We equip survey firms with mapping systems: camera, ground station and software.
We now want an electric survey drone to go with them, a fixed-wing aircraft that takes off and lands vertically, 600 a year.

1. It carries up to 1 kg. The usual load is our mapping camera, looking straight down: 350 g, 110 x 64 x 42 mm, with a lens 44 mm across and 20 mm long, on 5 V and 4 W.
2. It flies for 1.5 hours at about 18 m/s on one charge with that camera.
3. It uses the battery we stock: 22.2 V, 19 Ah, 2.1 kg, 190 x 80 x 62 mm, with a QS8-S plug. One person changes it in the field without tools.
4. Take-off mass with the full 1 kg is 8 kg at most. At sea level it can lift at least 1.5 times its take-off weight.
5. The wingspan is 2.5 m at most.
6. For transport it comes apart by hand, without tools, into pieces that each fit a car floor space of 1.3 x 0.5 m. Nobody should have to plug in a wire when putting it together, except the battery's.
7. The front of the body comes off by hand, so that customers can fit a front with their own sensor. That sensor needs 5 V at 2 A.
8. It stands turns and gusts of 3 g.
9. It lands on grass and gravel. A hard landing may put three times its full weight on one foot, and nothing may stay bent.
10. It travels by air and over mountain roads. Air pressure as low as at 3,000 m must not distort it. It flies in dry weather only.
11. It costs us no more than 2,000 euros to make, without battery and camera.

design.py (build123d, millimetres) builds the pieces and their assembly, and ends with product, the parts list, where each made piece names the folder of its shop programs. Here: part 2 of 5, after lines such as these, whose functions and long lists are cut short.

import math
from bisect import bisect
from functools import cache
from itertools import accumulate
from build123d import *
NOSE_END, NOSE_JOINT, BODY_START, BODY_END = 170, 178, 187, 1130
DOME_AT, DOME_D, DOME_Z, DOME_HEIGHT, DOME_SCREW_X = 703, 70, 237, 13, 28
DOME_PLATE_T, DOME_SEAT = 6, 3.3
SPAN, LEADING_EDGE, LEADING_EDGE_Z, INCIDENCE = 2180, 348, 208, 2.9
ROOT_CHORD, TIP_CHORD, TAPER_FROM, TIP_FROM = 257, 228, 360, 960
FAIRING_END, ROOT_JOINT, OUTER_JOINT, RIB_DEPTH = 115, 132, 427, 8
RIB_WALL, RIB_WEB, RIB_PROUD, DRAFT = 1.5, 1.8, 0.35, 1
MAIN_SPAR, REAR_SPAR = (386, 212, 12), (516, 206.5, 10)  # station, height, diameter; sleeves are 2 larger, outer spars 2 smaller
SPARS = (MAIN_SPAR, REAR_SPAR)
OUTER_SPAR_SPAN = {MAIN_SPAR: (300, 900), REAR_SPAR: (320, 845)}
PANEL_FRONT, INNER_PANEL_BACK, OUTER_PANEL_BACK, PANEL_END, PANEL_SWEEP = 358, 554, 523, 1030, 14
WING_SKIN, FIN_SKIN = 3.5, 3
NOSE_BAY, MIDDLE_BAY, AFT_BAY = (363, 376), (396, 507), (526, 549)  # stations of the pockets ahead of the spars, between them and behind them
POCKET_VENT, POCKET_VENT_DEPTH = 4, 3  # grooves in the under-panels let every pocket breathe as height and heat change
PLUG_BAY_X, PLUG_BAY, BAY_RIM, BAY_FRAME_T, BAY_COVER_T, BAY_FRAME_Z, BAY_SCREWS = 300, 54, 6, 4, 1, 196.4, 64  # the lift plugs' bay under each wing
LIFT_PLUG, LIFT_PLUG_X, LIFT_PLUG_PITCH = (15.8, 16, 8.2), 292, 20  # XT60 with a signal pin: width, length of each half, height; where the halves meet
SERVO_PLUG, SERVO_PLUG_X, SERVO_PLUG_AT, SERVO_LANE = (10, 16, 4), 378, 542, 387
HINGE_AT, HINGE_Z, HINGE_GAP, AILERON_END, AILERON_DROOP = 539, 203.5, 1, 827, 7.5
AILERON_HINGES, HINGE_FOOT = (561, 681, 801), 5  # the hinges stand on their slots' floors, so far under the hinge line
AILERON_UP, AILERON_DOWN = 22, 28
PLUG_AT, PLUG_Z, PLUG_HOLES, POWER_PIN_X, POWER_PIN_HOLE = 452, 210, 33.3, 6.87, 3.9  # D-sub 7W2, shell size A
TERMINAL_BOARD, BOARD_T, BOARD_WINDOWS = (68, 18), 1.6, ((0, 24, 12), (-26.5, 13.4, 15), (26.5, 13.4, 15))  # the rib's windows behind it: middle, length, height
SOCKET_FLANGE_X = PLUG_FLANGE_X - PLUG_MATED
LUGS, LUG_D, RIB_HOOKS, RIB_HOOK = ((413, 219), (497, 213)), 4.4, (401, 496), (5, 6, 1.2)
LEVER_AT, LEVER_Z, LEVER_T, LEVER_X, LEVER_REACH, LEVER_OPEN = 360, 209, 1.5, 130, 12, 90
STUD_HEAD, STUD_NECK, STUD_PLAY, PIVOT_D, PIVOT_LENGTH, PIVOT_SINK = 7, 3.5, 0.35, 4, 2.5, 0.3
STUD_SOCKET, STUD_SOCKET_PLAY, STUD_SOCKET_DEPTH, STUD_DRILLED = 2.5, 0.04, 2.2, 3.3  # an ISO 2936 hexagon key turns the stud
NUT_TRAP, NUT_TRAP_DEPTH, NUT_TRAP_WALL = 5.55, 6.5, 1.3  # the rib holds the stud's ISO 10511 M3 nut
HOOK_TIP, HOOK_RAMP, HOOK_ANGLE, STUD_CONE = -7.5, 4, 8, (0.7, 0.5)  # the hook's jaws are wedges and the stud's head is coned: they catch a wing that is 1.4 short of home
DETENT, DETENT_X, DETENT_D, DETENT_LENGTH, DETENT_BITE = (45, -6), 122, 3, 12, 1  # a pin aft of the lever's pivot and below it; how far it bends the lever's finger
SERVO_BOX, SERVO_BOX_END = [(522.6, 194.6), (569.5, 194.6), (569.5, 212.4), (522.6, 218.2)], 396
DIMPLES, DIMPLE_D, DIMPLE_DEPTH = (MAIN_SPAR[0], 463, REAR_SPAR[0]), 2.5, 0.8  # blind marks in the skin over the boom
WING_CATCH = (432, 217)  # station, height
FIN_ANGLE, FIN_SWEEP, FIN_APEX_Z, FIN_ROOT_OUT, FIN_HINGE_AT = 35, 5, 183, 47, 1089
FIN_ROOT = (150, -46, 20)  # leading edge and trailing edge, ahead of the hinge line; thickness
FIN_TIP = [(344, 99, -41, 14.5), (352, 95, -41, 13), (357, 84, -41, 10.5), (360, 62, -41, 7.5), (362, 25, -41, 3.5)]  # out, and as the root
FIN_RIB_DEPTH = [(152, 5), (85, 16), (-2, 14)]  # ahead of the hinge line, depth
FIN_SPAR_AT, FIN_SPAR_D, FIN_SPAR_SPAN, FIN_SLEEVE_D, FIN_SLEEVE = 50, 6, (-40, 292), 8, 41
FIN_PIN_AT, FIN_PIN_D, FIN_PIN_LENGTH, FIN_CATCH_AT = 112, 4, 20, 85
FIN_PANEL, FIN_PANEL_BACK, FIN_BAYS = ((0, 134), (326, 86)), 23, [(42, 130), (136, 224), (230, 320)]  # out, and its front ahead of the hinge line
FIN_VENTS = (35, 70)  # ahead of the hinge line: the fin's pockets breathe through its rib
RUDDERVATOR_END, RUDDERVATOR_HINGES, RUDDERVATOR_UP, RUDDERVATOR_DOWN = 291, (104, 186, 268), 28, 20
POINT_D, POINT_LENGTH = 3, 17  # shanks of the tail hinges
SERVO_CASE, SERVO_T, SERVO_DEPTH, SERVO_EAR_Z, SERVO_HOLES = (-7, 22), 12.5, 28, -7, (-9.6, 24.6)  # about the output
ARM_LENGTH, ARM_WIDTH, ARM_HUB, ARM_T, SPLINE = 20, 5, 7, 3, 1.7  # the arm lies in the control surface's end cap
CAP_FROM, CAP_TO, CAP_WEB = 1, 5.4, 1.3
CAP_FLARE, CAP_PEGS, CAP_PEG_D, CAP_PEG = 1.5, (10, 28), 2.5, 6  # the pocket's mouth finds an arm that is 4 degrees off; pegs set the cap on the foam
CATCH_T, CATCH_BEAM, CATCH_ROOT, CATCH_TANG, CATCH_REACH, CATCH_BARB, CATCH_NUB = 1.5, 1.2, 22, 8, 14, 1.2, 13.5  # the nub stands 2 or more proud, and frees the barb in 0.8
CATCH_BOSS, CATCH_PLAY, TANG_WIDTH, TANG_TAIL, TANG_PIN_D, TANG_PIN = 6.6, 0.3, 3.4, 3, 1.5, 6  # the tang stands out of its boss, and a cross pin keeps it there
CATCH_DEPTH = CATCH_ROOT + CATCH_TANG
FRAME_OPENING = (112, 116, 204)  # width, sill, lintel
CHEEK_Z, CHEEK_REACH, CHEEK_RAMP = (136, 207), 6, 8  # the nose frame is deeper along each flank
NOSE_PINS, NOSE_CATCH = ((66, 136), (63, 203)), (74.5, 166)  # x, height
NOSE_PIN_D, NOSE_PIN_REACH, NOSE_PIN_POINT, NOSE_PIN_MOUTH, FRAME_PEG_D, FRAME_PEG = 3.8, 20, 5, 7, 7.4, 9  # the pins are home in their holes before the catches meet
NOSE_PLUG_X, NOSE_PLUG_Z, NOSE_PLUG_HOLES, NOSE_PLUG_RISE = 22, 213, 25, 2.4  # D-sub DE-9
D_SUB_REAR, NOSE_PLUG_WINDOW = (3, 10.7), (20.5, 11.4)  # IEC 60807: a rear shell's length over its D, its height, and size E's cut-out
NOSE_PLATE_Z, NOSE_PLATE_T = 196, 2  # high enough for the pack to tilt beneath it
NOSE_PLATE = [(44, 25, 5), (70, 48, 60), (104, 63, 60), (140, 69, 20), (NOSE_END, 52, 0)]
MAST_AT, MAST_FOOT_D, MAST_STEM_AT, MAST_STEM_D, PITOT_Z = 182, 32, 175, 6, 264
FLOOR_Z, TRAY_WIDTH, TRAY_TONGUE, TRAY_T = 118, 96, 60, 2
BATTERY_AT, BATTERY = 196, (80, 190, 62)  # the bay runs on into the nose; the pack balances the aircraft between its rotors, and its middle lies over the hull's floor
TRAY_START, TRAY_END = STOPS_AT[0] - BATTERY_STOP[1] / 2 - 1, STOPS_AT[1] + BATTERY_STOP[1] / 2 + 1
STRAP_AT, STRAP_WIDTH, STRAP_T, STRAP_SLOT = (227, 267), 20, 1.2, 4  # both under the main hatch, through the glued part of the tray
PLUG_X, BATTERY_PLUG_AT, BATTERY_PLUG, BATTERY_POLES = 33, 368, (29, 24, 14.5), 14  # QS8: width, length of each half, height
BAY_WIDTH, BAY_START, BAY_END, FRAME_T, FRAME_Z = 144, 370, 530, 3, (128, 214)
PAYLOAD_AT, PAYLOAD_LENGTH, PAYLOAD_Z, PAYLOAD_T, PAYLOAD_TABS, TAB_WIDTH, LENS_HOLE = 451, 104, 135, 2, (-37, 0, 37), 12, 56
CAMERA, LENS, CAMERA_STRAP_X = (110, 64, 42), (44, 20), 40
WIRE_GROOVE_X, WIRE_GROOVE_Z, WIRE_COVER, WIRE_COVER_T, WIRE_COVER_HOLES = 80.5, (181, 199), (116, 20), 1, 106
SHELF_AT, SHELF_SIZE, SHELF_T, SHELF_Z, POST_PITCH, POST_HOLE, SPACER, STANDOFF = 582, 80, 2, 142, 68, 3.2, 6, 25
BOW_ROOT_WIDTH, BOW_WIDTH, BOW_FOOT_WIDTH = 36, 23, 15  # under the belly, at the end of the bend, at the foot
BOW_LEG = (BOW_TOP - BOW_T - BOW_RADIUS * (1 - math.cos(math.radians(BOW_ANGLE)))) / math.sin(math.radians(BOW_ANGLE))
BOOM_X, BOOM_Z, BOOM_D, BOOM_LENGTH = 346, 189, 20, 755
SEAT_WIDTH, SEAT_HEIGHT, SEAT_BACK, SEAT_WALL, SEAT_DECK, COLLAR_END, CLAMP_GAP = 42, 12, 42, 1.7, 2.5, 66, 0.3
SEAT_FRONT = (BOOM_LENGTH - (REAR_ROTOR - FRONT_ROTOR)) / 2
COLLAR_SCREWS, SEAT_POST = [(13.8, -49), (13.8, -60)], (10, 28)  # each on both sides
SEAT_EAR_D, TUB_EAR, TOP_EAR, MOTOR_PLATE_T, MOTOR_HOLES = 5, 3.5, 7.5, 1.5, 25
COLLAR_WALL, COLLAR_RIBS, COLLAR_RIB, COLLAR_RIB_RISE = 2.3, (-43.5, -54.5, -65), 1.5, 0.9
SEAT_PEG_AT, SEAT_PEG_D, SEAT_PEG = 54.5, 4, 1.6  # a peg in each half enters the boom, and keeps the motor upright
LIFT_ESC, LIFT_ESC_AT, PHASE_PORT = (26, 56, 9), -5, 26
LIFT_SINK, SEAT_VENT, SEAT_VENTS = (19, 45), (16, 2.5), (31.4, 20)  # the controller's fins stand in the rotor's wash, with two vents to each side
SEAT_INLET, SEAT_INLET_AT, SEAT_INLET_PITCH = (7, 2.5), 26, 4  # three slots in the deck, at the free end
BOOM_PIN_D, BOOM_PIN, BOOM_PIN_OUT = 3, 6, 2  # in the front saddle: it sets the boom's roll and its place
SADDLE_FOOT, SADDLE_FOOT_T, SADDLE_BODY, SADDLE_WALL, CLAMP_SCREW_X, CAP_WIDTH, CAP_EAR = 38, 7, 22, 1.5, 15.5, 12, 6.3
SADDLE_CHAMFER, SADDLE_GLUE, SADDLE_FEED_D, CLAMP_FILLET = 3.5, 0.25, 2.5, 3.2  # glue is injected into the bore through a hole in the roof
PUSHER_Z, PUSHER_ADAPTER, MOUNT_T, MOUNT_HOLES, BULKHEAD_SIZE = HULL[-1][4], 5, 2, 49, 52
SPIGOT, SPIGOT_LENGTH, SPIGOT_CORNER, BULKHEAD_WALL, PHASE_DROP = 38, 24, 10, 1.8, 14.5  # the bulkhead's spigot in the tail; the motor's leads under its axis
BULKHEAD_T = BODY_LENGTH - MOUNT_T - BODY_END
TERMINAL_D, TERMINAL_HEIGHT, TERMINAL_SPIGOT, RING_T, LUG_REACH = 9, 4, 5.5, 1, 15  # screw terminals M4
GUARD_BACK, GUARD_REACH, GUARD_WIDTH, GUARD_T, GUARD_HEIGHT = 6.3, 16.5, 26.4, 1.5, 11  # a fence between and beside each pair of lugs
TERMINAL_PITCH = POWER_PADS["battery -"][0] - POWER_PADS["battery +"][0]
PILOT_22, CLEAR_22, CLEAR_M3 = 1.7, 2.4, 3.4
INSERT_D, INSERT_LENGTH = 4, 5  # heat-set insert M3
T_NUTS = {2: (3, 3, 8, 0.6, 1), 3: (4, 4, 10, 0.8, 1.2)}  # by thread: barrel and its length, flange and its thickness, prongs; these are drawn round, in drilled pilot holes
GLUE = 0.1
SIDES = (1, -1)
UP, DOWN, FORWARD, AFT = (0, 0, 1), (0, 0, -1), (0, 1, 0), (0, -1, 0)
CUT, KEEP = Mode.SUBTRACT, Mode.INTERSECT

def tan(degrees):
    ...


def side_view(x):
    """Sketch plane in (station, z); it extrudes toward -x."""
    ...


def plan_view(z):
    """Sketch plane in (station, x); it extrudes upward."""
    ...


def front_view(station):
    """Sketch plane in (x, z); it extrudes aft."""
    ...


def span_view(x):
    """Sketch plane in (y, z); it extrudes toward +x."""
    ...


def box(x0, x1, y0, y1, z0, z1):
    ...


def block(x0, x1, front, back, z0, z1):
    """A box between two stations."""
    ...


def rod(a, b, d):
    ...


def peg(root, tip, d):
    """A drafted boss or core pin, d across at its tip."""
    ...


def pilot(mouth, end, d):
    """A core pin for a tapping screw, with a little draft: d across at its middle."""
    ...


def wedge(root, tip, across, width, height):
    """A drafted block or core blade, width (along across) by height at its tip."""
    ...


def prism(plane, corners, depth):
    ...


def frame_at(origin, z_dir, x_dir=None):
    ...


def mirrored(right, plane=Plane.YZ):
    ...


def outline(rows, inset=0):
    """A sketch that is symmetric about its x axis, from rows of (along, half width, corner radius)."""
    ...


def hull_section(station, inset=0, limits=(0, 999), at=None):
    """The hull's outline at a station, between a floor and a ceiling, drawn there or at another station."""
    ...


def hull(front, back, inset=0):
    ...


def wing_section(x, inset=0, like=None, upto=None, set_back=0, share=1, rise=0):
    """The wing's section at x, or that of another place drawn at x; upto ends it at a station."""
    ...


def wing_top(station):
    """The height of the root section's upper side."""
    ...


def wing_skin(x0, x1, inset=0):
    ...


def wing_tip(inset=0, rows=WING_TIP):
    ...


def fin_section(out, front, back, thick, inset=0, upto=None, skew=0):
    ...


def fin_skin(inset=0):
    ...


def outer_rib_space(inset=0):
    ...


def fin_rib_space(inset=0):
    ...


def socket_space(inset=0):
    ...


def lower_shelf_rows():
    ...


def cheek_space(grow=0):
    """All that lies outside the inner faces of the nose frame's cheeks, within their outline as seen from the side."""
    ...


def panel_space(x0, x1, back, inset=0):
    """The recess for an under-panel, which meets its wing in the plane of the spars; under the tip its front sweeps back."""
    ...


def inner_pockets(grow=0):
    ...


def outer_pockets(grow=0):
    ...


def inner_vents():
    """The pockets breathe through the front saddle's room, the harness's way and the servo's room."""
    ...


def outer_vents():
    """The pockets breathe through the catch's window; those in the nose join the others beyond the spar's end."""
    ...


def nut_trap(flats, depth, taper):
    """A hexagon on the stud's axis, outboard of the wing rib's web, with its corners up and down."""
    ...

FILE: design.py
@cache
def inner_wing_rooms():
    """Sleeves, saddles, boom, servo box, terminal board and cable ways."""
    root, end = ROOT_JOINT + RIB_DEPTH, OUTER_JOINT - RIB_DEPTH
    (box_front, _), (box_back, _) = SERVO_BOX[:2]
    trailing_edge, bay, rebate = LEADING_EDGE + ROOT_CHORD, PLUG_BAY / 2, PLUG_BAY / 2 + BAY_RIM + GLUE
    stud, trap = LEVER_AT + LEVER_REACH, NUT_TRAP / 2 + NUT_TRAP_WALL + 0.3
    with BuildPart() as notch:
        with BuildSketch(plan_view(170)):
            with Locations((trailing_edge + 3, BOOM_X)):
                Ellipse(23, BOOM_D / 2 + 0.6)
        extrude(amount=60)
    rooms = [rod((BOOM_X, -300, BOOM_Z), (BOOM_X, -650, BOOM_Z), BOOM_D + 0.4), notch.part,
             block(SERVO_BOX_END - 0.2, end + 1, box_front - 0.2, box_back + 0.2, 180, 240),
             block(SERVO_BOX_END - 0.2, end + 1, REAR_SPAR[0], box_front, 180, REAR_SPAR[1] + 5),
             block(root - 1, root + 34, PLUG_AT - TERMINAL_BOARD[0] / 2 - 1, PLUG_AT + TERMINAL_BOARD[0] / 2 + 1, PLUG_Z - 9.5, PLUG_Z + 9.5),
             block(root - 1, root + NUT_TRAP_DEPTH + 0.3, stud - trap, stud + trap, LEVER_Z - trap - 0.7, LEVER_Z + trap + 0.7),  # its end keeps the nut in the trap
             block(OUTER_JOINT - CATCH_DEPTH - TANG_TAIL - 1, end + 1, WING_CATCH[0] - 4, WING_CATCH[0] + 4, 205, WING_CATCH[1] + 4),
             # the harness's way to the plug bay, the bay with the rebate for its frame, and the well down to the boom's port
             block(root + 20, PLUG_BAY_X - bay + 1, PLUG_AT - 18, PLUG_AT + 25.5, PLUG_Z - 6, PLUG_Z + 6),
             block(PLUG_BAY_X - bay, PLUG_BAY_X + bay, PLUG_AT - bay, PLUG_AT + bay, 180, PLUG_Z + LIFT_PLUG[2] / 2),
             block(PLUG_BAY_X - rebate, PLUG_BAY_X + rebate, PLUG_AT - rebate, PLUG_AT + rebate, 180, BAY_FRAME_Z + BAY_FRAME_T),
             block(LIFT_PLUG_X + 2, BOOM_X + 7, PLUG_AT - 18, PLUG_AT + 18, BAY_FRAME_Z + BAY_FRAME_T + 3.5, PLUG_Z + 8),
             block(BOOM_X - 6.5, BOOM_X + 6.5, PLUG_AT - 16, PLUG_AT + 16, 180, PLUG_Z),
             # the servo's extension lead lies over the rear sleeve; its plug and spare length lie behind the servo, and draw out with it
             block(PLUG_BAY_X, SERVO_LANE, PLUG_AT + 17, PLUG_AT + 25.5, PLUG_Z - 3, PLUG_Z + 3),
             block(SERVO_LANE - 3.5, SERVO_LANE + 3.5, MIDDLE_BAY[1] - 6, 530, HINGE_Z - 1, PLUG_Z + 4.6).cut(block(0, 500, 523, 560, 211, 230)),
             block(BOOM_X + 8, SERVO_BOX_END + 1, 527, SERVO_PLUG_AT + SERVO_PLUG[0] / 2 + 1, HINGE_Z - SERVO_PLUG[2] / 2, HINGE_Z + 3.5),
             *(rod((BOOM_X, -s, wing_top(s) - DIMPLE_DEPTH), (BOOM_X, -s, 235), DIMPLE_D) for s in DIMPLES), *inner_pockets()]
    for s, z, d in SPARS:
        half, top = d / 2 + 1 + SADDLE_WALL + 0.8, z + d / 2 + 1 + SADDLE_WALL + 0.2
        gable = [(half, 180), (half, top - SADDLE_CHAMFER), (half - SADDLE_CHAMFER, top)]
        rooms += [rod((root - 1, -s, z), (end + 1, -s, z), d + 2 + GLUE),
                  prism(side_view(BOOM_X + 15), [(s + way * y, h) for way in SIDES for y, h in gable[::way]], 30),
                  block(BOOM_X - SADDLE_FOOT / 2 - 0.5, BOOM_X + SADDLE_FOOT / 2 + 0.5, s - half, s + half, 180, BOOM_Z + SADDLE_FOOT_T + 1)]
    return rooms


@cache
def make_inner_wing_right():
    with BuildPart() as part:
        add(wing_skin(ROOT_JOINT + RIB_DEPTH, OUTER_JOINT - RIB_DEPTH))
        add(panel_space(ROOT_JOINT, OUTER_JOINT, INNER_PANEL_BACK), mode=CUT)
        for room in inner_wing_rooms():
            add(room, mode=CUT)
    return part.part


@cache
def make_inner_panel_right():
    with BuildPart() as part:
        add(wing_skin(ROOT_JOINT + RIB_DEPTH, OUTER_JOINT - RIB_DEPTH))
        add(panel_space(ROOT_JOINT, OUTER_JOINT, INNER_PANEL_BACK, GLUE), mode=KEEP)
        for room in inner_wing_rooms() + inner_vents():
            add(room, mode=CUT)
    return part.part


@cache
def outer_wing_rooms():
    station, z = WING_CATCH
    return [outer_rib_space(), block(OUTER_JOINT, OUTER_JOINT + CATCH_REACH + 7, station - 2.5, station + 2.5, 205, z + 3),
            *(rod((OUTER_JOINT, -s, z), (OUTER_SPAR_SPAN[s, z, d][1] + 0.5, -s, z), d - 2 + GLUE) for s, z, d in SPARS),
            *outer_pockets()]


def hinge_slots(way):
    """T-slots for the aileron hinges: ahead of the hinge line (-1) or behind it (1). Only the knuckle's notch goes right through."""
    floor = HINGE_Z - HINGE_FOOT
    return [block(x - half, x + half, HINGE_AT + way * near, HINGE_AT + way * far, low, 230)
            for x in AILERON_HINGES for half, near, far, low in ((3.4, -1, 5.6 if way < 0 else 4, 180), (1.1, 0, 12, floor), (4.1, 10.4, 12.6, floor))]


def cap_peg_holes(place):
    return [place * rod((x, 0, CAP_TO - 1), (x, 0, CAP_TO + CAP_PEG + 0.5), CAP_PEG_D + 0.3) for x in CAP_PEGS]


@cache
def make_outer_wing_right():
    with BuildPart() as part:
        add(wing_skin(OUTER_JOINT, TIP_FROM))
        add(wing_tip())
        add(panel_space(OUTER_JOINT - 1, PANEL_END, OUTER_PANEL_BACK), mode=CUT)
        add(block(OUTER_JOINT - 1, AILERON_END + HINGE_GAP, HINGE_AT - HINGE_GAP, 650, 180, 240), mode=CUT)
        for room in outer_wing_rooms() + hinge_slots(-1):
            add(room, mode=CUT)
    return part.part


@cache
def make_outer_panel_right():
    with BuildPart() as part:
        add(wing_skin(OUTER_JOINT, TIP_FROM))
        add(wing_tip())
        add(panel_space(OUTER_JOINT - 1, PANEL_END, OUTER_PANEL_BACK, GLUE), mode=KEEP)
        for room in outer_wing_rooms() + outer_vents():
            add(room, mode=CUT)
    return part.part


def bevelled_nose(up, down):
    """Corners (aft of the hinge line, up) of a control surface's nose, bevelled for its travel."""
    return [(0.5, 1.5), (0.5 + 14 * tan(up), 15.5), (90, 15.5), (90, -15.5), (0.5 + 14 * tan(down), -15.5), (0.5, -1.5)]


@cache
def aileron_blank():
    """The aileron as moulded, before it is drilled for its cap's pegs."""
    with BuildPart() as part:
        with BuildSketch(side_view(AILERON_END)):
            Polygon(*[(HINGE_AT + aft, HINGE_Z + up) for aft, up in bevelled_nose(AILERON_UP, AILERON_DOWN)], align=None)
        extrude(amount=AILERON_END - OUTER_JOINT - CAP_TO)
        add(wing_skin(OUTER_JOINT, TIP_FROM), mode=KEEP)
        for slot in hinge_slots(1):
            add(slot, mode=CUT)
    return part.part


@cache
def make_aileron_right():
    with BuildPart() as part:
        add(aileron_blank())
        add(cap_peg_holes(ARMS[0]), mode=CUT)
    return part.part


def make_inner_wing_left():
    return mirrored(make_inner_wing_right())


def make_inner_panel_left():
    return mirrored(make_inner_panel_right())


def make_outer_wing_left():
    return mirrored(make_outer_wing_right())


def make_outer_panel_left():
    return mirrored(make_outer_panel_right())


def make_aileron_left():
    return mirrored(make_aileron_right())


def knuckle_notches():
    return [box(x - 3, x + 3, -3.4, 4.6, -20, 20) for x in RUDDERVATOR_HINGES]


def shank_holes(way):
    return [rod((x, 0, 0), (x, way * (POINT_LENGTH + 1), 0), POINT_D + GLUE) for x in RUDDERVATOR_HINGES]


def fin_panel_outline(inset=0):
    (start, root), (end, tip) = FIN_PANEL
    return [(start, FIN_PANEL_BACK + inset), (end - inset, FIN_PANEL_BACK + inset), (end - inset, tip - inset), (start, root - inset)]


def fin_panel_space(inset=0):
    """The recess for the under-panel, which meets its fin in the plane of the spar."""
    return prism(Plane.XY, fin_panel_outline(inset), -20)


@cache
def fin_rooms():
    """The spar's channel, the room for the catch's boss, and the pockets to each side of the spar."""
    hollow = fin_skin(FIN_SKIN).intersect(prism(Plane.XY.offset(-20), fin_panel_outline(5), 40))[0]
    return [fin_rib_space(), rod((0, FIN_SPAR_AT, 0), (FIN_SPAR_SPAN[1] + 0.5, FIN_SPAR_AT, 0), FIN_SPAR_D + GLUE),
            rod((0, FIN_CATCH_AT, 0), (CATCH_DEPTH + TANG_TAIL + 1, FIN_CATCH_AT, 0), CATCH_BOSS + 0.9),
            *(hollow.intersect(box(a, b, FIN_SPAR_AT + way * 7, FIN_SPAR_AT + way * 100, -20, 20))[0] for a, b in FIN_BAYS for way in SIDES)]


def fin_vents():
    return [box(0, FIN_BAYS[-1][0] + 1, y - POCKET_VENT / 2, y + POCKET_VENT / 2, -POCKET_VENT_DEPTH, 1) for y in FIN_VENTS]


@cache
def fin_blank():
    """The right fin as moulded, before it is drilled for its hinge points."""
    with BuildPart() as part:
        add(fin_skin())
        add(Solid.make_loft([fin_section(*row, skew=tan(FIN_SWEEP)) for row in FIN_TIP]))
        add(fin_panel_space(), mode=CUT)
        add(box(-1, RUDDERVATOR_END + HINGE_GAP, -80, HINGE_GAP, -20, 20), mode=CUT)
        for room in fin_rooms() + knuckle_notches():
            add(room, mode=CUT)
    return part.part


@cache
def make_fin_right():
    with BuildPart() as part:
        add(fin_blank())
        add(shank_holes(1), mode=CUT)
    return part.part


@cache
def make_fin_panel_right():
    with BuildPart() as part:
        add(fin_skin())
        add(fin_panel_space(GLUE), mode=KEEP)
        for room in fin_rooms() + fin_vents():
            add(room, mode=CUT)
    return part.part


def make_fin_left():
    return mirrored(make_fin_right(), Plane.XY)


def make_fin_panel_left():
    return mirrored(make_fin_panel_right(), Plane.XY)


@cache
def ruddervator_blank():
    with BuildPart() as part:
        with BuildSketch(side_view(RUDDERVATOR_END)):
            Polygon(*bevelled_nose(RUDDERVATOR_UP, RUDDERVATOR_UP), align=None)
        extrude(amount=RUDDERVATOR_END - CAP_TO)
        add(fin_skin(), mode=KEEP)
        add(knuckle_notches(), mode=CUT)
    return part.part


def make_ruddervator():
    with BuildPart() as part:
        add(ruddervator_blank())
        add(shank_holes(-1) + cap_peg_holes(TAIL_SERVO_PLACE * Rot(0, 0, 180)), mode=CUT)
    return part.part


# ================================================================ injection mouldings
# Ribs, sockets and frames are trays: the web is glued to the foam, and two trays close each joint rim to rim.
def wing_tray(joint, depth, inset=0, web=0, upto=None):
    """The outside of a rib that reaches depth along x from a joint, or with inset and web the room in it."""
    way = math.copysign(1, depth)
    return Solid.make_loft([wing_section(joint - way * bool(inset), inset - RIB_PROUD, joint, upto),
                            wing_section(joint + depth - way * web, inset, joint, upto)], True)


def fin_tray(depth, inset=0, upto=None):
    way = math.copysign(1, depth)
    return Solid.make_loft([fin_section(-way * bool(inset), *FIN_ROOT, inset - RIB_PROUD, upto), fin_section(depth, *FIN_ROOT, inset, upto)], True)


def frame_tray(back, inset=0, web=0):
    way = math.copysign(1, back - NOSE_JOINT)
    return Solid.make_loft([hull_section(BODY_START, inset - RIB_PROUD, at=NOSE_JOINT - way * bool(inset)), hull_section(back, inset, at=back - way * web)], True)


def catch_boss(web):
    """In a catch's own axes (x the way it goes in, y toward its nub): the boss behind a web, which holds its tang."""
    return peg((1 - web, 0, 0), (-CATCH_DEPTH, 0, 0), CATCH_BOSS)


def catch_slot():
    """A close slot for the tang, and ahead of it room for the beam to bend."""
    return wedge((1 - CATCH_ROOT, 0, 0), (-CATCH_DEPTH - 1, 0, 0), (0, 1, 0), TANG_WIDTH + 0.1, CATCH_T + 0.1).fuse(wedge((0, 0, 0), (-CATCH_ROOT, 0, 0), (0, 1, 0), TANG_WIDTH + 0.45, CATCH_T + 0.7))


def catch_window():
    """The window whose far edge the barb hooks behind; its floor stops the beam before it can take a set."""
    return wedge((CATCH_REACH + 2, -0.85, 0), (CATCH_REACH - 9, -0.85, 0), (0, 1, 0), 2.9, CATCH_T + 0.7)


def nub_notch():
    return wedge((-1, 11, 0), (6.6, 11, 0), (0, 1, 0), 10, 3)


def wing_catch_place(side):
    return frame_at((side * OUTER_JOINT, -WING_CATCH[0], WING_CATCH[1]), (0, -side, 0), (side, 0, 0))


def fin_catch_place(up):
    return frame_at((0, FIN_CATCH_AT, 0), (0, up, 0), (-1, 0, 0))


def nose_catch_place(side):
    return frame_at((side * NOSE_CATCH[0], -NOSE_JOINT, NOSE_CATCH[1]), (0, 0, side), (0, -1, 0))


def wing_servo_place(side):
    """A servo's own axes: z out along the hinge line from the joint face, x along its case."""
    return frame_at((side * OUTER_JOINT, -HINGE_AT, HINGE_Z), (side, 0, 0), (0, -1, 0))


TAIL_SERVO_PLACE = frame_at((0, 0, 0), (1, 0, 0), (0, 1, 0))


def servo_bosses():
    return [peg((x, 0, SERVO_EAR_Z), (x, 0, SERVO_EAR_Z - 8.5), 4.6) for x in SERVO_HOLES]


def servo_holes():
    start, end = SERVO_CASE
    return [wedge(((start + end) / 2, 0, 1), ((start + end) / 2, 0, -17), (1, 0, 0), end - start + 0.2, SERVO_T + 0.2),
            *(rod((x, 0, 1), (x, 0, -17), PILOT_22) for x in SERVO_HOLES)]


def servo_ear_room():
    middle = sum(SERVO_CASE) / 2
    return wedge((middle, 0, 1), (middle, 0, SERVO_EAR_Z), (1, 0, 0), 40.4, SERVO_T + 0.7)


def hub_notch():
    return wedge((0, 0, -1), (0, 0, CAP_TO - 0.8), (1, 0, 0), ARM_HUB + 2, ARM_HUB + 1)

def lever_notch():
    """Its sloping front is the face on which the open lever's back lies."""
    corners = [(-5.7, -0.5), (16, 9), (56, 15.5), (56, 26), (-22.5, 26)]
    return prism(side_view(ROOT_JOINT + 1), [(LEVER_AT + aft, LEVER_Z + up) for aft, up in corners], ROOT_JOINT + 1.3 - LEVER_X)


@cache
def make_body_rib_right():
    floor = FAIRING_END + 1
    with BuildPart() as part:
        add(wing_tray(ROOT_JOINT, FAIRING_END - ROOT_JOINT))
        add(wing_tray(ROOT_JOINT, FAIRING_END - ROOT_JOINT, RIB_WALL, RIB_WEB), mode=CUT)
        stop = prism(plan_view(190), [(LEADING_EDGE - 2, floor), (LEVER_AT - 7, floor), (LEVER_AT - 7.3, ROOT_JOINT), (LEADING_EDGE - 2, ROOT_JOINT)], 40)
        add(stop.intersect(wing_tray(ROOT_JOINT, FAIRING_END - ROOT_JOINT, RIB_WALL / 3)))  # the open lever bears on the thickened nose
        add(lever_notch(), mode=CUT)
        for s, z, d in SPARS:
            add(peg((floor, -s, z), (FAIRING_END + 10, -s, z), d + 5.2))
            add(peg((ROOT_JOINT, -s, z), (FAIRING_END - 1, -s, z), d + 2.03), mode=CUT)
        for s, z in LUGS:
            add(peg((floor, -s, z), (ROOT_JOINT + 5, -s, z), LUG_D - 0.5))
        add(peg((floor, -LEVER_AT, LEVER_Z), (LEVER_X, -LEVER_AT, LEVER_Z), 7.6))
        add(wedge((floor, 6 - LEVER_AT, LEVER_Z), (LEVER_X - 0.5, 6 - LEVER_AT, LEVER_Z), FORWARD, 7, 2.2))  # ties the pivot to the nose
        add(rod((LEVER_X - INSERT_LENGTH - 1.3, -LEVER_AT, LEVER_Z), (LEVER_X + 1, -LEVER_AT, LEVER_Z), INSERT_D), mode=CUT)
        add(peg((LEVER_X, -LEVER_AT, LEVER_Z), (FAIRING_END - 1, -LEVER_AT, LEVER_Z), 3.3), mode=CUT)
        detent = (-LEVER_AT - DETENT[0], LEVER_Z + DETENT[1])
        add(peg((floor, *detent), (LEVER_X - 0.5, *detent), DETENT_D + 3))
        add(pilot((LEVER_X, *detent), (DETENT_X, *detent), DETENT_D + 0.12), mode=CUT)
        for way in SIDES:
            y = -PLUG_AT + way * PLUG_HOLES / 2
            add(peg((floor, y, PLUG_Z), (SOCKET_FLANGE_X, y, PLUG_Z), 4.6))
            add(rod((FAIRING_END - 1, y, PLUG_Z), (ROOT_JOINT, y, PLUG_Z), PILOT_22), mode=CUT)
        add(block(FAIRING_END - 1, FAIRING_END + 3, PLUG_AT - 14.1, PLUG_AT + 14.1, PLUG_Z - 5.6, PLUG_Z + 5.6), mode=CUT)  # for the socket's rear shell
    return part.part


def board_bosses():
    """Behind the wing rib's web: plug and terminal board are screwed on together, from the joint's side."""
    back, places = ROOT_JOINT + RIB_DEPTH, [(way * PLUG_HOLES / 2 - PLUG_AT, PLUG_Z) for way in SIDES]
    return [peg((back - 1, *at), (back + 7, *at), 4.8) for at in places], [pilot((back - 3, *at), (back + 8, *at), PILOT_22) for at in places]


@cache
def make_wing_rib_right():
    back = ROOT_JOINT + RIB_DEPTH
    stud = -LEVER_AT - LEVER_REACH
    with BuildPart() as part:
        add(wing_tray(ROOT_JOINT, RIB_DEPTH))
        for s in RIB_HOOKS:
            (length, width, rise), z = RIB_HOOK, wing_top(s) + RIB_PROUD
            add(wedge((ROOT_JOINT, -s, z), (ROOT_JOINT + length, -s, z), FORWARD, width, 2 * rise))
        add(wing_tray(ROOT_JOINT, RIB_DEPTH, RIB_WALL, RIB_WEB), mode=CUT)
        add(peg((back - 1, stud, LEVER_Z), (ROOT_JOINT + 2, stud, LEVER_Z), 7))
        add(nut_trap(NUT_TRAP + 2 * NUT_TRAP_WALL, NUT_TRAP_DEPTH, 0.6))
        add(nut_trap(NUT_TRAP, NUT_TRAP_DEPTH + 1, -0.6), mode=CUT)
        add(peg((ROOT_JOINT, stud, LEVER_Z), (back + 1, stud, LEVER_Z), 3.1), mode=CUT)
        for s, z, d in [*((s, z, d + 2) for s, z, d in SPARS), *((s, z, LUG_D - 0.3) for s, z in LUGS)]:
            add(peg((back - 1, -s, z), (ROOT_JOINT + 0.5, -s, z), d + 3.2))
            add(peg((ROOT_JOINT, -s, z), (back + 1, -s, z), d + 0.03), mode=CUT)
        bosses, pilots = board_bosses()
        add(bosses)
        add(pilots, mode=CUT)
        for middle, length, height in BOARD_WINDOWS:  # for the plug's pins, and for the board's wires and sockets
            with Locations((back - 1, -PLUG_AT - middle, PLUG_Z)):
                Box(4, length, height, mode=CUT)
    return part.part


def servo_box(x0, x1, inset):
    """The servo box's outline, inset by a wall at x0 and drafted toward x1."""
    with BuildPart() as part:
        with BuildSketch(side_view(x0)):
            Polygon(*SERVO_BOX, align=None)
            if inset:
                offset(amount=-inset, kind=Kind.INTERSECTION)
        extrude(amount=x0 - x1, taper=-0.6 if inset else 0.6)
    return part.part


@cache
def make_servo_rib_right():
    back, servo, catch = OUTER_JOINT - RIB_DEPTH, wing_servo_place(1), wing_catch_place(1)
    with BuildPart() as part:
        add(wing_tray(OUTER_JOINT, -RIB_DEPTH))
        add(servo_box(OUTER_JOINT, SERVO_BOX_END, 0))
        add(wing_tray(OUTER_JOINT, -RIB_DEPTH, RIB_WALL, RIB_WEB), mode=CUT)
        add(servo_box(back - 0.8, SERVO_BOX_END - 1, 2), mode=CUT)
        add(servo * servo_ear_room(), mode=CUT)
        add([servo * boss for boss in servo_bosses()])
        add([servo * hole for hole in servo_holes()], mode=CUT)
        for s, z, d in SPARS:
            add(peg((back + 1, -s, z), (OUTER_JOINT - 0.5, -s, z), d + 5.2))
            add(peg((OUTER_JOINT, -s, z), (back - 1, -s, z), d + 2.03), mode=CUT)
        add(catch * catch_boss(RIB_DEPTH))
        add(catch * catch_slot(), mode=CUT)
    return part.part


@cache
def make_outer_rib_right():
    wall, catch = HINGE_AT - HINGE_GAP, wing_catch_place(1)
    with BuildPart() as part:
        add(wing_tray(OUTER_JOINT, 17, upto=wall - RIB_PROUD))
        add(wing_tray(OUTER_JOINT, 17, RIB_WALL, upto=wall - RIB_PROUD).intersect(outer_rib_space(RIB_WEB)), mode=CUT)
        for s, z, d in SPARS:
            add(peg((OUTER_JOINT + 16, -s, z), (OUTER_JOINT, -s, z), d + 1.4))
            add(peg((OUTER_JOINT - 1, -s, z), (OUTER_JOINT + 17, -s, z), d - 1.97), mode=CUT)
        add(outer_rib_space(), mode=KEEP)
        add([catch * catch_window(), catch * nub_notch(), wing_servo_place(1) * hub_notch()], mode=CUT)
    return part.part


def make_body_rib_left():
    return mirrored(make_body_rib_right())


def make_wing_rib_left():
    return mirrored(make_wing_rib_right())


def make_servo_rib_left():
    return mirrored(make_servo_rib_right())


def make_outer_rib_left():
    return mirrored(make_outer_rib_right())


def fin_rib_vents():
    return [peg((0, y, 0), (19, y, 0), POCKET_VENT) for y in FIN_VENTS]


def make_fin_rib():
    wall = HINGE_GAP + RIB_PROUD
    with BuildPart() as part:
        add(fin_tray(19, upto=wall))
        add(fin_tray(19, RIB_WALL, wall).intersect(fin_rib_space(RIB_WEB)), mode=CUT)
        for y, d in ((FIN_SPAR_AT, FIN_SPAR_D), (FIN_PIN_AT, FIN_PIN_D)):
            add(peg((18, y, 0), (0.5, y, 0), d + 3.4))
        add(fin_rib_space(), mode=KEEP)
        add(fin_catch_place(1) * catch_boss(FIN_RIB_DEPTH[1][1]))
        add(peg((0, FIN_SPAR_AT, 0), (19, FIN_SPAR_AT, 0), FIN_SPAR_D + 0.02), mode=CUT)
        add(peg((0, FIN_PIN_AT, 0), (FIN_PIN_LENGTH / 2 + 0.5, FIN_PIN_AT, 0), FIN_PIN_D + 0.02), mode=CUT)
        add(fin_catch_place(1) * catch_slot(), mode=CUT)
        add(fin_rib_vents(), mode=CUT)
        add(TAIL_SERVO_PLACE * hub_notch(), mode=CUT)
    return part.part


def socket_bulge(inset=0):
    """The socket swells round its servo."""
    middle = sum(SERVO_CASE) / 2
    return wedge((bool(inset), middle, 0), (-16, middle, 0), (0, 1, 0), 43.4 - 2 * inset, SERVO_T + 3.6 - 2 * inset)


@cache
def make_fin_socket_right():
    servo = TAIL_SERVO_PLACE
    with BuildPart() as part:
        add(fin_tray(-17))
        add(socket_bulge())
        add(fin_tray(-17, RIB_WALL).intersect(socket_space(RIB_WEB)), mode=CUT)
        add(servo * servo_ear_room(), mode=CUT)
        add(socket_bulge(RIB_WALL + 0.1).intersect(socket_space(RIB_WEB + 0.2)), mode=CUT)
        for y, d in ((FIN_SPAR_AT, FIN_SLEEVE_D), (FIN_PIN_AT, FIN_PIN_D)):
            add(peg((-16, y, 0), (-0.5, y, 0), d + 3.4))
        add(socket_space(), mode=KEEP)
        add([servo * boss for boss in servo_bosses()])
        add([servo * hole for hole in servo_holes()], mode=CUT)
        add(peg((0, FIN_SPAR_AT, 0), (-16, FIN_SPAR_AT, 0), FIN_SLEEVE_D + 0.03), mode=CUT)
        add(peg((0, FIN_PIN_AT, 0), (-16, FIN_PIN_AT, 0), FIN_PIN_D + 0.1), mode=CUT)
        add([fin_catch_place(1) * catch_window(), fin_catch_place(1) * nub_notch()], mode=CUT)
    return part.part


def make_fin_socket_left():
    return mirrored(make_fin_socket_right(), Plane.XY)


def drive_cap(chord, half):
    """In the servo arm's own axes: the cap on a control surface, with the pocket that the arm enters."""
    with BuildPart() as part:
        with BuildSketch(Plane.XY.offset(CAP_FROM)):
            add(outline([(0.5, 1.5, 0), (0.5 + half * 0.75, half, 0), (chord / 2, half * 0.68, 0), (chord, 1.7, 0)]))
        extrude(amount=CAP_TO - CAP_FROM, taper=DRAFT)
        with BuildSketch(Plane.XY.offset(CAP_FROM)):
            Circle(ARM_HUB / 2 + 0.2)
            with Locations((ARM_LENGTH / 2, 0)):
                SlotCenterToCenter(ARM_LENGTH, ARM_WIDTH + 0.2)
        extrude(amount=CAP_TO - CAP_FROM - CAP_WEB, mode=CUT)
        with BuildSketch(Plane.XY.offset(CAP_FROM)):
            SlotCenterPoint((ARM_LENGTH * 0.7, 0), (ARM_LENGTH, 0), ARM_WIDTH + 0.2 + 2 * CAP_FLARE)
        extrude(amount=CAP_FLARE + 0.3, taper=45, mode=CUT)
        add([peg((x, 0, CAP_TO), (x, 0, CAP_TO + CAP_PEG), CAP_PEG_D) for x in CAP_PEGS])
    return part.part


def make_aileron_cap():
    return drive_cap(63, 8.8)


def make_ruddervator_cap():
    return drive_cap(46, 7)


def frame_windows(web):
    """Battery way and plug windows through a nose-joint frame whose web starts at that station."""
    width, sill, lintel = FRAME_OPENING
    with BuildPart() as part:
        with BuildSketch(front_view(web - 1)):
            with Locations((0, (sill + lintel) / 2)):
                RectangleRounded(width, lintel - sill, 8)
            with Locations(*[(side * NOSE_PLUG_X, NOSE_PLUG_Z) for side in SIDES]):
                RectangleRounded(*NOSE_PLUG_WINDOW, 2)
        extrude(amount=RIB_WEB + 2)
    return part.part


def nose_plug_holes():
    return [side * NOSE_PLUG_X + way * NOSE_PLUG_HOLES / 2 for side in SIDES for way in SIDES]


def plug_bosses(web, way):
    """Bosses through a frame's web, whose inner face is at that station; way: 1 if the joint lies aft of it."""
    def at(x, depth):
        return x, -web + way * depth, NOSE_PLUG_Z

    bosses = [peg(at(x, 1), at(x, depth), 4.2) for x in nose_plug_holes() for depth in (-NOSE_PLUG_RISE, RIB_WEB + 5)]
    return bosses, [pilot(at(x, -3), at(x, 8), PILOT_22) for x in nose_plug_holes()]


def mast_notch():
    return wedge((0, -NOSE_JOINT - 1, 240), (0, -MAST_STEM_AT + MAST_STEM_D / 2, 240), (1, 0, 0), MAST_STEM_D + 0.05, 12)


def make_nose_frame():
    with BuildPart() as part:
        add(frame_tray(NOSE_END))
        add(frame_tray(NOSE_END, RIB_WALL, RIB_WEB), mode=CUT)
        add(list(hull(NOSE_END - CHEEK_REACH - 1, NOSE_END + 2, 0.1).intersect(cheek_space())))
        add(frame_windows(NOSE_END), mode=CUT)
        add(block(-3.2, 3.2, NOSE_END - 1, NOSE_END + 3, 211, 226), mode=CUT)  # pitot and static hoses
        add(mast_notch(), mode=CUT)
        bosses, pilots = plug_bosses(NOSE_END + RIB_WEB, 1)
        add(bosses)
        add(pilots, mode=CUT)
        for side in SIDES:
            for x, z in NOSE_PINS:
                shoulder = (side * x, NOSE_PIN_POINT - NOSE_PIN_REACH - NOSE_JOINT, z)
                add(peg((side * x, -NOSE_END - 1, z), shoulder, NOSE_PIN_D))
                add(Solid.make_cone(NOSE_PIN_D / 2, 0.6, NOSE_PIN_POINT, Plane(shoulder, z_dir=AFT)))
            add(nose_catch_place(side) * catch_boss(NOSE_JOINT - NOSE_END))
            add(nose_catch_place(side) * catch_slot(), mode=CUT)
    return part.part


def make_body_frame():
    catch_x, catch_z = NOSE_CATCH
    with BuildPart() as part:
        add(frame_tray(BODY_START))
        add(frame_tray(BODY_START, RIB_WALL, RIB_WEB), mode=CUT)
        add(frame_windows(BODY_START - RIB_WEB), mode=CUT)
        bosses, pilots = plug_bosses(BODY_START - RIB_WEB, -1)
        add(bosses)
        add(pilots, mode=CUT)
        for side in SIDES:
            for x, z in NOSE_PINS:
                mouth, web, end = ((side * x, -station, z) for station in (NOSE_JOINT + 0.5, BODY_START - 1, BODY_START + FRAME_PEG))
                add([peg(web, mouth, NOSE_PIN_MOUTH + 1.4), peg(web, end, FRAME_PEG_D)])  # behind the web it sets the frame on the foam
                add(peg(mouth, end, NOSE_PIN_D + 0.2), mode=CUT)
                add(Solid.make_cone(NOSE_PIN_MOUTH / 2, 1.5, 2, Plane(mouth, z_dir=AFT)), mode=CUT)
            catch = nose_catch_place(side)
            add(catch * wedge((8, -0.8, 0), (CATCH_REACH, -0.8, 0), (0, 1, 0), 6, 5.6))
            add(wedge((side * 83.2, -NOSE_JOINT, catch_z), (side * 83.2, -BODY_START - 9, catch_z), (1, 0, 0), 1.8, 24))  # ear round the catch
            add([catch * catch_window(), catch * nub_notch()], mode=CUT)
    return part.part


def dome_profile(inset=0):
    r = DOME_D / 2 - inset
    with BuildPart() as part:
        with BuildSketch(Plane.XZ):
            Polygon((0, -bool(inset)), (r, -bool(inset)), (r - 0.2, 6.5 - inset * 0.6), (19 - inset * 0.2, DOME_HEIGHT - inset), (0, DOME_HEIGHT - inset), align=None)
        revolve(axis=Axis.Z)
    return part.part


def make_antenna_cover():
    with BuildPart() as part:
        add(dome_profile())
        fillet(part.edges().filter_by(GeomType.CIRCLE).sort_by(Axis.Z)[1:], 3)
        add(dome_profile(RIB_WALL + 0.2), mode=CUT)
        for side in SIDES:
            x = side * DOME_SCREW_X
            add(peg((x, 0, DOME_HEIGHT), (x, 0, 0), 7.6).intersect(dome_profile(0.8)))
            add(peg((x, 0, DOME_HEIGHT), (x, 0, DOME_SEAT), 4.8), mode=CUT)
            add(rod((x, 0, -1), (x, 0, 4), CLEAR_22), mode=CUT)
    return part.part


def bulkhead_tray(inset=0, web=0):
    """The bulkhead's cap, or the room in it: z aft from the foam's end."""
    with BuildPart() as part:
        with BuildSketch():
            RectangleRounded(BULKHEAD_SIZE - 2 * inset, BULKHEAD_SIZE - 2 * inset, 16 - inset)
        extrude(amount=BULKHEAD_T - web, taper=DRAFT)
    return part.part


def make_bulkhead():
    """Its spigot is glued into the tail and sets the thrust line; the motor's leads and plug pass through it."""
    with BuildPart() as part:
        add(bulkhead_tray())
        add(bulkhead_tray(BULKHEAD_WALL, 2.4), mode=CUT)
        with BuildSketch():
            RectangleRounded(SPIGOT, SPIGOT, SPIGOT_CORNER)
        extrude(amount=-SPIGOT_LENGTH, taper=0.6)
        with BuildSketch():
            RectangleRounded(SPIGOT, SPIGOT, SPIGOT_CORNER)
            with PolarLocations(MOUNT_HOLES / 2 + 0.5, 4, 45):
                SlotCenterToCenter(1, INSERT_D + 4)
        extrude(amount=BULKHEAD_T - 1, taper=-0.6)
        with BuildSketch(Plane.XY.offset(BULKHEAD_T)):
            RectangleRounded(SPIGOT - 2 * BULKHEAD_WALL, SPIGOT - 2 * BULKHEAD_WALL, SPIGOT_CORNER)
        extrude(amount=-BULKHEAD_T - SPIGOT_LENGTH, taper=0.6, mode=CUT)
        with Locations((0, 0, BULKHEAD_T)), PolarLocations(MOUNT_HOLES / 2, 4, 45):
            Hole(INSERT_D / 2, INSERT_LENGTH + 1.5)
    return part.part


def seat_box(inset=0, deck=0):
    """A motor seat's half, or the room in it: z up from the boom's axis, y toward its free end."""
    with BuildPart() as part:
        with BuildSketch():
            add(outline([(-SEAT_BACK, 13, 4), (-SEAT_BACK + 9, SEAT_WIDTH / 2, 10), (SEAT_FRONT, SEAT_WIDTH / 2, 11)], inset), rotation=90)
        extrude(amount=SEAT_HEIGHT - deck, taper=2)
        if not inset:
            fillet(part.faces().sort_by(Axis.Z)[-1].edges(), 2.5)
    return part.part


def seat_screws(rows=(*COLLAR_SCREWS, SEAT_POST)):
    return [(side * x, y) for x, y in rows for side in SIDES]


def collar_ribs():
    """Hoops round the collar, which run out as gussets to the flange's edge."""
    edge, r = COLLAR_SCREWS[0][0] + SEAT_EAR_D / 2, BOOM_D / 2 + COLLAR_WALL + COLLAR_RIB_RISE
    with BuildPart() as part:
        with BuildSketch(front_view(SEAT_BACK - 2)):
            Circle(r)
            Polygon((edge - 0.3, 0), (edge - 0.4, TUB_EAR), (r * 0.6, r * 0.79), (-r * 0.6, r * 0.79), (0.4 - edge, TUB_EAR), (0.3 - edge, 0), align=None)
        extrude(amount=COLLAR_END - SEAT_BACK + 4)
        add([wedge((0, y, 0), (0, y, r + 1), FORWARD, COLLAR_RIB, 50) for y in COLLAR_RIBS], mode=KEEP)
    return part.part


def seat_half(deck, ear, hole, post):
    """The halves butt on their posts, and stand apart at the collar so that it can pinch the boom.

    A ribbed flange runs the collar's whole length: two screws at 300 N put about 35 MPa into it.
    """
    reach = COLLAR_SCREWS[0][0]
    with BuildPart() as part:
        add(seat_box())
        add(rod((0, -COLLAR_END, 0), (0, -SEAT_BACK + 3, 0), BOOM_D + 2 * COLLAR_WALL))
        with BuildSketch():
            with Locations((0, -COLLAR_END - 0.1)):
                RectangleRounded(2 * reach + SEAT_EAR_D + 0.6, COLLAR_END - SEAT_BACK + 8, 1, align=(Align.CENTER, Align.MIN))
        extrude(amount=TUB_EAR, taper=DRAFT)
        with BuildSketch():
            with Locations(*[(0, y) for _, y in COLLAR_SCREWS]):
                SlotCenterToCenter(2 * reach, SEAT_EAR_D + 0.2)
        extrude(amount=ear, taper=DRAFT)
        add(collar_ribs())
        add(seat_box(SEAT_WALL, deck), mode=CUT)
        add(rod((0, -COLLAR_END - 1, 0), (0, -SEAT_BACK + 1, 0), BOOM_D), mode=CUT)
        add(rod((0, -SEAT_BACK, 0), (0, -SEAT_BACK + 5, 0), BOOM_D - 2.4), mode=CUT)
        add(box(-50, 50, -80, 80, CLAMP_GAP, 30), mode=KEEP)
        add(peg((0, -SEAT_PEG_AT, BOOM_D / 2 + 1), (0, -SEAT_PEG_AT, BOOM_D / 2 - SEAT_PEG), SEAT_PEG_D - 0.1))
        chamfer(part.edges().filter_by(GeomType.CIRCLE).sort_by_distance((0, -SEAT_PEG_AT, 0))[0], 0.5)
        add([peg((x, y, SEAT_HEIGHT - 1), (x, y, 0), post) for x, y in seat_screws([SEAT_POST])])
        add([pin((x, y, -1), (x, y, ear + 0.5), hole) for pin, rows in ((rod, COLLAR_SCREWS), (pilot, [SEAT_POST])) for x, y in seat_screws(rows)], mode=CUT)
    return part.part


def make_seat_top():
    with BuildPart() as part:
        add(seat_half(SEAT_DECK, TOP_EAR, PILOT_22, SEAT_EAR_D))
        with BuildSketch(Plane.XY.offset(SEAT_HEIGHT)):
            Circle(5)
            with PolarLocations(MOTOR_HOLES / 2, 4, 45):
                Circle(CLEAR_M3 / 2)
            with Locations((0, 1.5 - PHASE_PORT)):
                SlotOverall(17, 8)
            with Locations((0, SEAT_INLET_AT)), GridLocations(SEAT_INLET_PITCH, 1, 3, 1):
                SlotOverall(*SEAT_INLET, rotation=90)
        extrude(amount=-SEAT_DECK - 1, mode=CUT)
    return part.part


def make_seat_tub():
    with BuildPart() as part:
        add(seat_half(SEAT_WALL, TUB_EAR, CLEAR_22, 7.8))
        add([peg((x, y, SEAT_HEIGHT), (x, y, TUB_EAR), 4.8) for x, y in seat_screws([SEAT_POST])], mode=CUT)
        with BuildSketch(Plane.XY.offset(SEAT_HEIGHT)):  # window for the controller's fins, and vents that also drain the seat
            with Locations((0, LIFT_ESC_AT)):
                RectangleRounded(LIFT_SINK[0] + 0.5, LIFT_SINK[1] + 0.5, 2)
                with GridLocations(*SEAT_VENTS, 2, 2):
                    SlotOverall(*SEAT_VENT, rotation=90)
        extrude(amount=-SEAT_WALL - 1, mode=CUT)
    return part.part


def make_terminal_guard():
    """It fits over a pair of screw terminals, x the way their lugs point. A lug that turns meets a fence, and both lugs lie over the sill and keep the guard down."""
    length, middle = GUARD_BACK + GUARD_REACH, (GUARD_REACH - GUARD_BACK) / 2
    with BuildPart() as part:
        with BuildSketch():
            with Locations((middle, 0)):
                RectangleRounded(length, GUARD_WIDTH, 1)
            with GridLocations(1, TERMINAL_PITCH, 1, 2):
                Circle(TERMINAL_D / 2 + 0.1, mode=CUT)
        extrude(amount=GUARD_T)
        fence = (TERMINAL_PITCH + TERMINAL_D + GUARD_T) / 2 + 0.3
        add([wedge((middle, y, GUARD_T), (middle, y, GUARD_HEIGHT), (1, 0, 0), length - 2, GUARD_T - 0.3) for y in (-fence, 0, fence)])
        add(wedge((LUG_REACH - 2, 0, GUARD_T), (LUG_REACH - 2, 0, TERMINAL_HEIGHT - 0.3), (1, 0, 0), GUARD_T - 0.3, 2 * fence))
    return part.part


# ================================================================ milled and turned
def saddle_sizes(spar):
    """Height of the sleeve over the boom, its bore, the saddle's top and half its thickness."""
    _, z, d = spar
    return z - BOOM_Z, d + 2 + SADDLE_GLUE, z - BOOM_Z + d / 2 + 1 + SADDLE_WALL, d / 2 + 1.5 + SADDLE_WALL


def saddle_profile(top):
    with BuildSketch() as sketch:
        with Locations((0, CLAMP_GAP)):
            Rectangle(SADDLE_FOOT, SADDLE_FOOT_T, align=(Align.CENTER, Align.MIN))
            Rectangle(SADDLE_BODY, top - CLAMP_GAP, align=(Align.CENTER, Align.MIN))
        fillet(sketch.vertices().group_by(Axis.Y)[1].sort_by(Axis.X)[1:3], CLAMP_FILLET)
        Circle(BOOM_D / 2, mode=CUT)
    return sketch.sketch


def saddle(spar):
    """Glued on a spar sleeve; z up from the boom's axis, y along the boom."""
    height, bore, top, half = saddle_sizes(spar)
    with BuildPart() as part:
        with BuildSketch(Plane.XZ):
            add(saddle_profile(top))
        extrude(amount=half, both=True)
        chamfer(part.faces().sort_by(Axis.Z)[-1].edges().filter_by(Axis.X), SADDLE_CHAMFER)
        with Locations(span_view(SADDLE_BODY / 2)), Locations((0, height)):
            Hole(bore / 2)
        with Locations((0, 0, top)):
            Hole(SADDLE_FEED_D / 2, top - height)
        with Locations(*[(side * CLAMP_SCREW_X, 0, top) for side in SIDES]):
            Hole(1.5)  # M3
    return part.part


def make_front_saddle():
    with BuildPart() as part:
        add(saddle(MAIN_SPAR))
        add(rod((0, 0, 0), (0, 0, BOOM_D / 2 - BOOM_PIN_OUT + BOOM_PIN), BOOM_PIN_D + GLUE), mode=CUT)
    return part.part


def make_rear_saddle():
    return saddle(REAR_SPAR)


def boom_cap_profile():
    with BuildSketch() as sketch:
        Circle(BOOM_D / 2 + 2)
        Rectangle(SADDLE_FOOT, CAP_EAR, align=(Align.CENTER, Align.MAX))
        fillet(sketch.vertices().filter_by(lambda v: abs(v.Y + CAP_EAR) < 0.01 and abs(v.X) < BOOM_D / 2 + 2), CLAMP_FILLET)
        with Locations((0, -CLAMP_GAP)):
            Rectangle(50, 20, align=(Align.CENTER, Align.MIN), mode=CUT)
        Circle(BOOM_D / 2, mode=CUT)
    return sketch.sketch


def make_boom_cap():
    with BuildPart() as part:
        with BuildSketch(Plane.XZ):
            add(boom_cap_profile())
        extrude(amount=CAP_WIDTH / 2, both=True)
        with Locations(*[(side * CLAMP_SCREW_X, 0, 0) for side in SIDES]):
            Hole(CLEAR_M3 / 2)
    return part.part


STUD_NECK_FROM = ROOT_JOINT + 2 - (LEVER_X + LEVER_T + STUD_PLAY)
STUD_NECK_TO, STUD_LENGTH, STUD_THREAD = ROOT_JOINT + 2 - (LEVER_X - STUD_PLAY), 8, 11.5


def make_latch_stud():
    """z from the shoulder toward the head; the shank is M3."""
    head, neck, pilot_r, point = STUD_HEAD / 2, STUD_NECK / 2, STUD_SOCKET / 2, STUD_LENGTH - STUD_DRILLED
    with BuildPart() as part:
        with BuildSketch(Plane.XZ):
            Polygon((0, -STUD_THREAD), (1.1, -STUD_THREAD), (1.5, 0.4 - STUD_THREAD), (1.5, 0), (head, 0), (head, STUD_NECK_FROM), (neck, STUD_NECK_FROM),
                    (neck, STUD_NECK_TO), (head - STUD_CONE[0], STUD_NECK_TO), (head, STUD_NECK_TO + STUD_CONE[1]), (head, STUD_LENGTH),
                    (pilot_r, STUD_LENGTH), (pilot_r, point + pilot_r * tan(31)), (0, point), align=None)
        revolve(axis=Axis.Z)
        with BuildSketch(Plane.XY.offset(STUD_LENGTH)):
            RegularPolygon((STUD_SOCKET + STUD_SOCKET_PLAY) / 2, 6, major_radius=False)
        extrude(amount=-STUD_SOCKET_DEPTH, mode=CUT)
    return part.part


def make_battery_tray():
    """Drawn in (station, x): an unslotted tongue leads the pack into the nose and holds its front stop, and a tab keeps the battery socket off the foam."""
    half, socket_end = TRAY_WIDTH / 2, BATTERY_PLUG_AT + BATTERY_PLUG[1] + 2
    tongue = [(TRAY_START, TRAY_TONGUE / 2), (BODY_START + 1, TRAY_TONGUE / 2), (BODY_START + 1, half)]
    tab = [(TRAY_END, -half), (TRAY_END, half - 30), (socket_end, half - 30), (socket_end, half)]
    with BuildPart() as part:
        with BuildSketch() as sketch:
            Polygon(*[(s, -x) for s, x in tongue], *tab, *reversed(tongue), align=None)
            fillet(sketch.vertices(), 2)
            with Locations(*[(s, side * (BATTERY[0] + STRAP_SLOT) / 2) for s in STRAP_AT for side in SIDES]):
                SlotCenterToCenter(STRAP_WIDTH, STRAP_SLOT, mode=CUT)
            with Locations((sum(STRAP_AT) / 2, 0)), GridLocations(14, 1, 7, 1):
                SlotOverall(48, 7, rotation=90, mode=CUT)
        extrude(amount=TRAY_T)
    return part.part


def make_payload_plate():
    with BuildPart() as part:
        with BuildSketch() as sketch:
            RectangleRounded(BAY_WIDTH - 2, PAYLOAD_LENGTH, 3)
            with Locations(*[(0, y) for y in PAYLOAD_TABS]):
                Rectangle(BAY_WIDTH + 2 * FRAME_T, TAB_WIDTH - 3)
            fillet(sketch.vertices().filter_by(lambda v: abs(abs(v.X) - BAY_WIDTH / 2 + 1) < 0.01 and abs(v.Y) < PAYLOAD_TABS[-1] + TAB_WIDTH), 1.7)
            Circle(LENS_HOLE / 2, mode=CUT)
            with GridLocations(2 * CAMERA_STRAP_X, CAMERA[1] + STRAP_SLOT, 2, 2):
                SlotCenterToCenter(STRAP_WIDTH, STRAP_SLOT, mode=CUT)
            with GridLocations(44, 88, 3, 2):
                SlotOverall(32, 7, mode=CUT)
        extrude(amount=PAYLOAD_T)
    return part.part


# ================================================================ cut from sheet
def prong_places(thread):
    _, _, flange, _, prong = T_NUTS[thread]
    return PolarLocations((flange - prong) / 2 - 0.3, 3).local_locations


def t_nut_holes(thread):
    barrel, _, _, _, prong = T_NUTS[thread]
    with BuildSketch() as sketch:
        Circle(barrel / 2)
        with Locations(*prong_places(thread)):
            Circle(prong / 2)
    return sketch.sketch


def side_frame_corners(grow=0):
    low, high = FRAME_Z
    return [(BAY_START - grow, low - grow), (BAY_END - 30, low - grow), (BAY_END + grow, low + 24), (BAY_END + grow, high + grow), (BAY_START - grow, high + grow)]


def make_side_frame():
    """Drawn in (station, z) from the middle of the payload plate's underside."""
    nut_holes = t_nut_holes(2)
    with BuildPart() as part:
        with BuildSketch():
            Polygon(*[(s - PAYLOAD_AT, z - PAYLOAD_Z) for s, z in side_frame_corners()], align=None)
            for s, z, d in SPARS:
                with Locations((s - PAYLOAD_AT, z - PAYLOAD_Z + 10)):
                    SlotCenterToCenter(20, d + 2 + GLUE, rotation=90, mode=CUT)
            with Locations(*[(y, PAYLOAD_T / 2) for y in PAYLOAD_TABS]):
                Rectangle(TAB_WIDTH, PAYLOAD_T + 0.1, mode=CUT)
            with Locations((0, sum(WIRE_GROOVE_Z) / 2 - PAYLOAD_Z)):
                RectangleRounded(88, 14, 4, mode=CUT)
                with GridLocations(WIRE_COVER_HOLES, 1, 2, 1):
                    add(nut_holes, mode=CUT)
            with Locations((-6, 25)), GridLocations(44, 1, 3, 1):
                RectangleRounded(35, 28, 6, mode=CUT)
        extrude(amount=FRAME_T)
    return part.part


def make_wire_cover():
    with BuildPart() as part:
        with BuildSketch():
            RectangleRounded(*WIRE_COVER, 3)
            with GridLocations(18, 1, 5, 1):
                RectangleRounded(12, 9, 2, mode=CUT)
            with GridLocations(WIRE_COVER_HOLES, 1, 2, 1):
                Circle(CLEAR_22 / 2, mode=CUT)
        extrude(amount=WIRE_COVER_T)
    return part.part


def shelf(shape):
    with BuildPart() as part:
        with BuildSketch():
            add(shape)
            with GridLocations(POST_PITCH, POST_PITCH, 2, 2):
                Circle(POST_HOLE / 2, mode=CUT)
            with GridLocations(20, 1, 3, 1):
                SlotOverall(44, 9, rotation=90, mode=CUT)
        extrude(amount=SHELF_T)
    return part.part


def make_lower_shelf():
    return shelf(outline(lower_shelf_rows()))


def make_shelf():
    return shelf(outline([(-SHELF_SIZE / 2, SHELF_SIZE / 2, 6), (SHELF_SIZE / 2, SHELF_SIZE / 2, 6)]))

def make_nose_plate():
    """Drawn in (station, x); it carries the airspeed sensor, and is cut away for lightness."""
    with BuildPart() as part:
        with BuildSketch():
            add(outline(NOSE_PLATE))
            with Locations((100, 0)):
                Circle(32, mode=CUT)
                with PolarLocations(43, 9, 70, 220, endpoint=True):
                    Circle(6, mode=CUT)
            with Locations((147, 0)), GridLocations(1, 68, 1, 2):
                RectangleRounded(32, 34, 6, mode=CUT)
        extrude(amount=NOSE_PLATE_T)
    return part.part


def bow_leg():
    """In the flat, x from the end of the bend."""
    return outline([(0, BOW_WIDTH / 2, 0), (BOW_LEG, BOW_FOOT_WIDTH / 2, 5)])
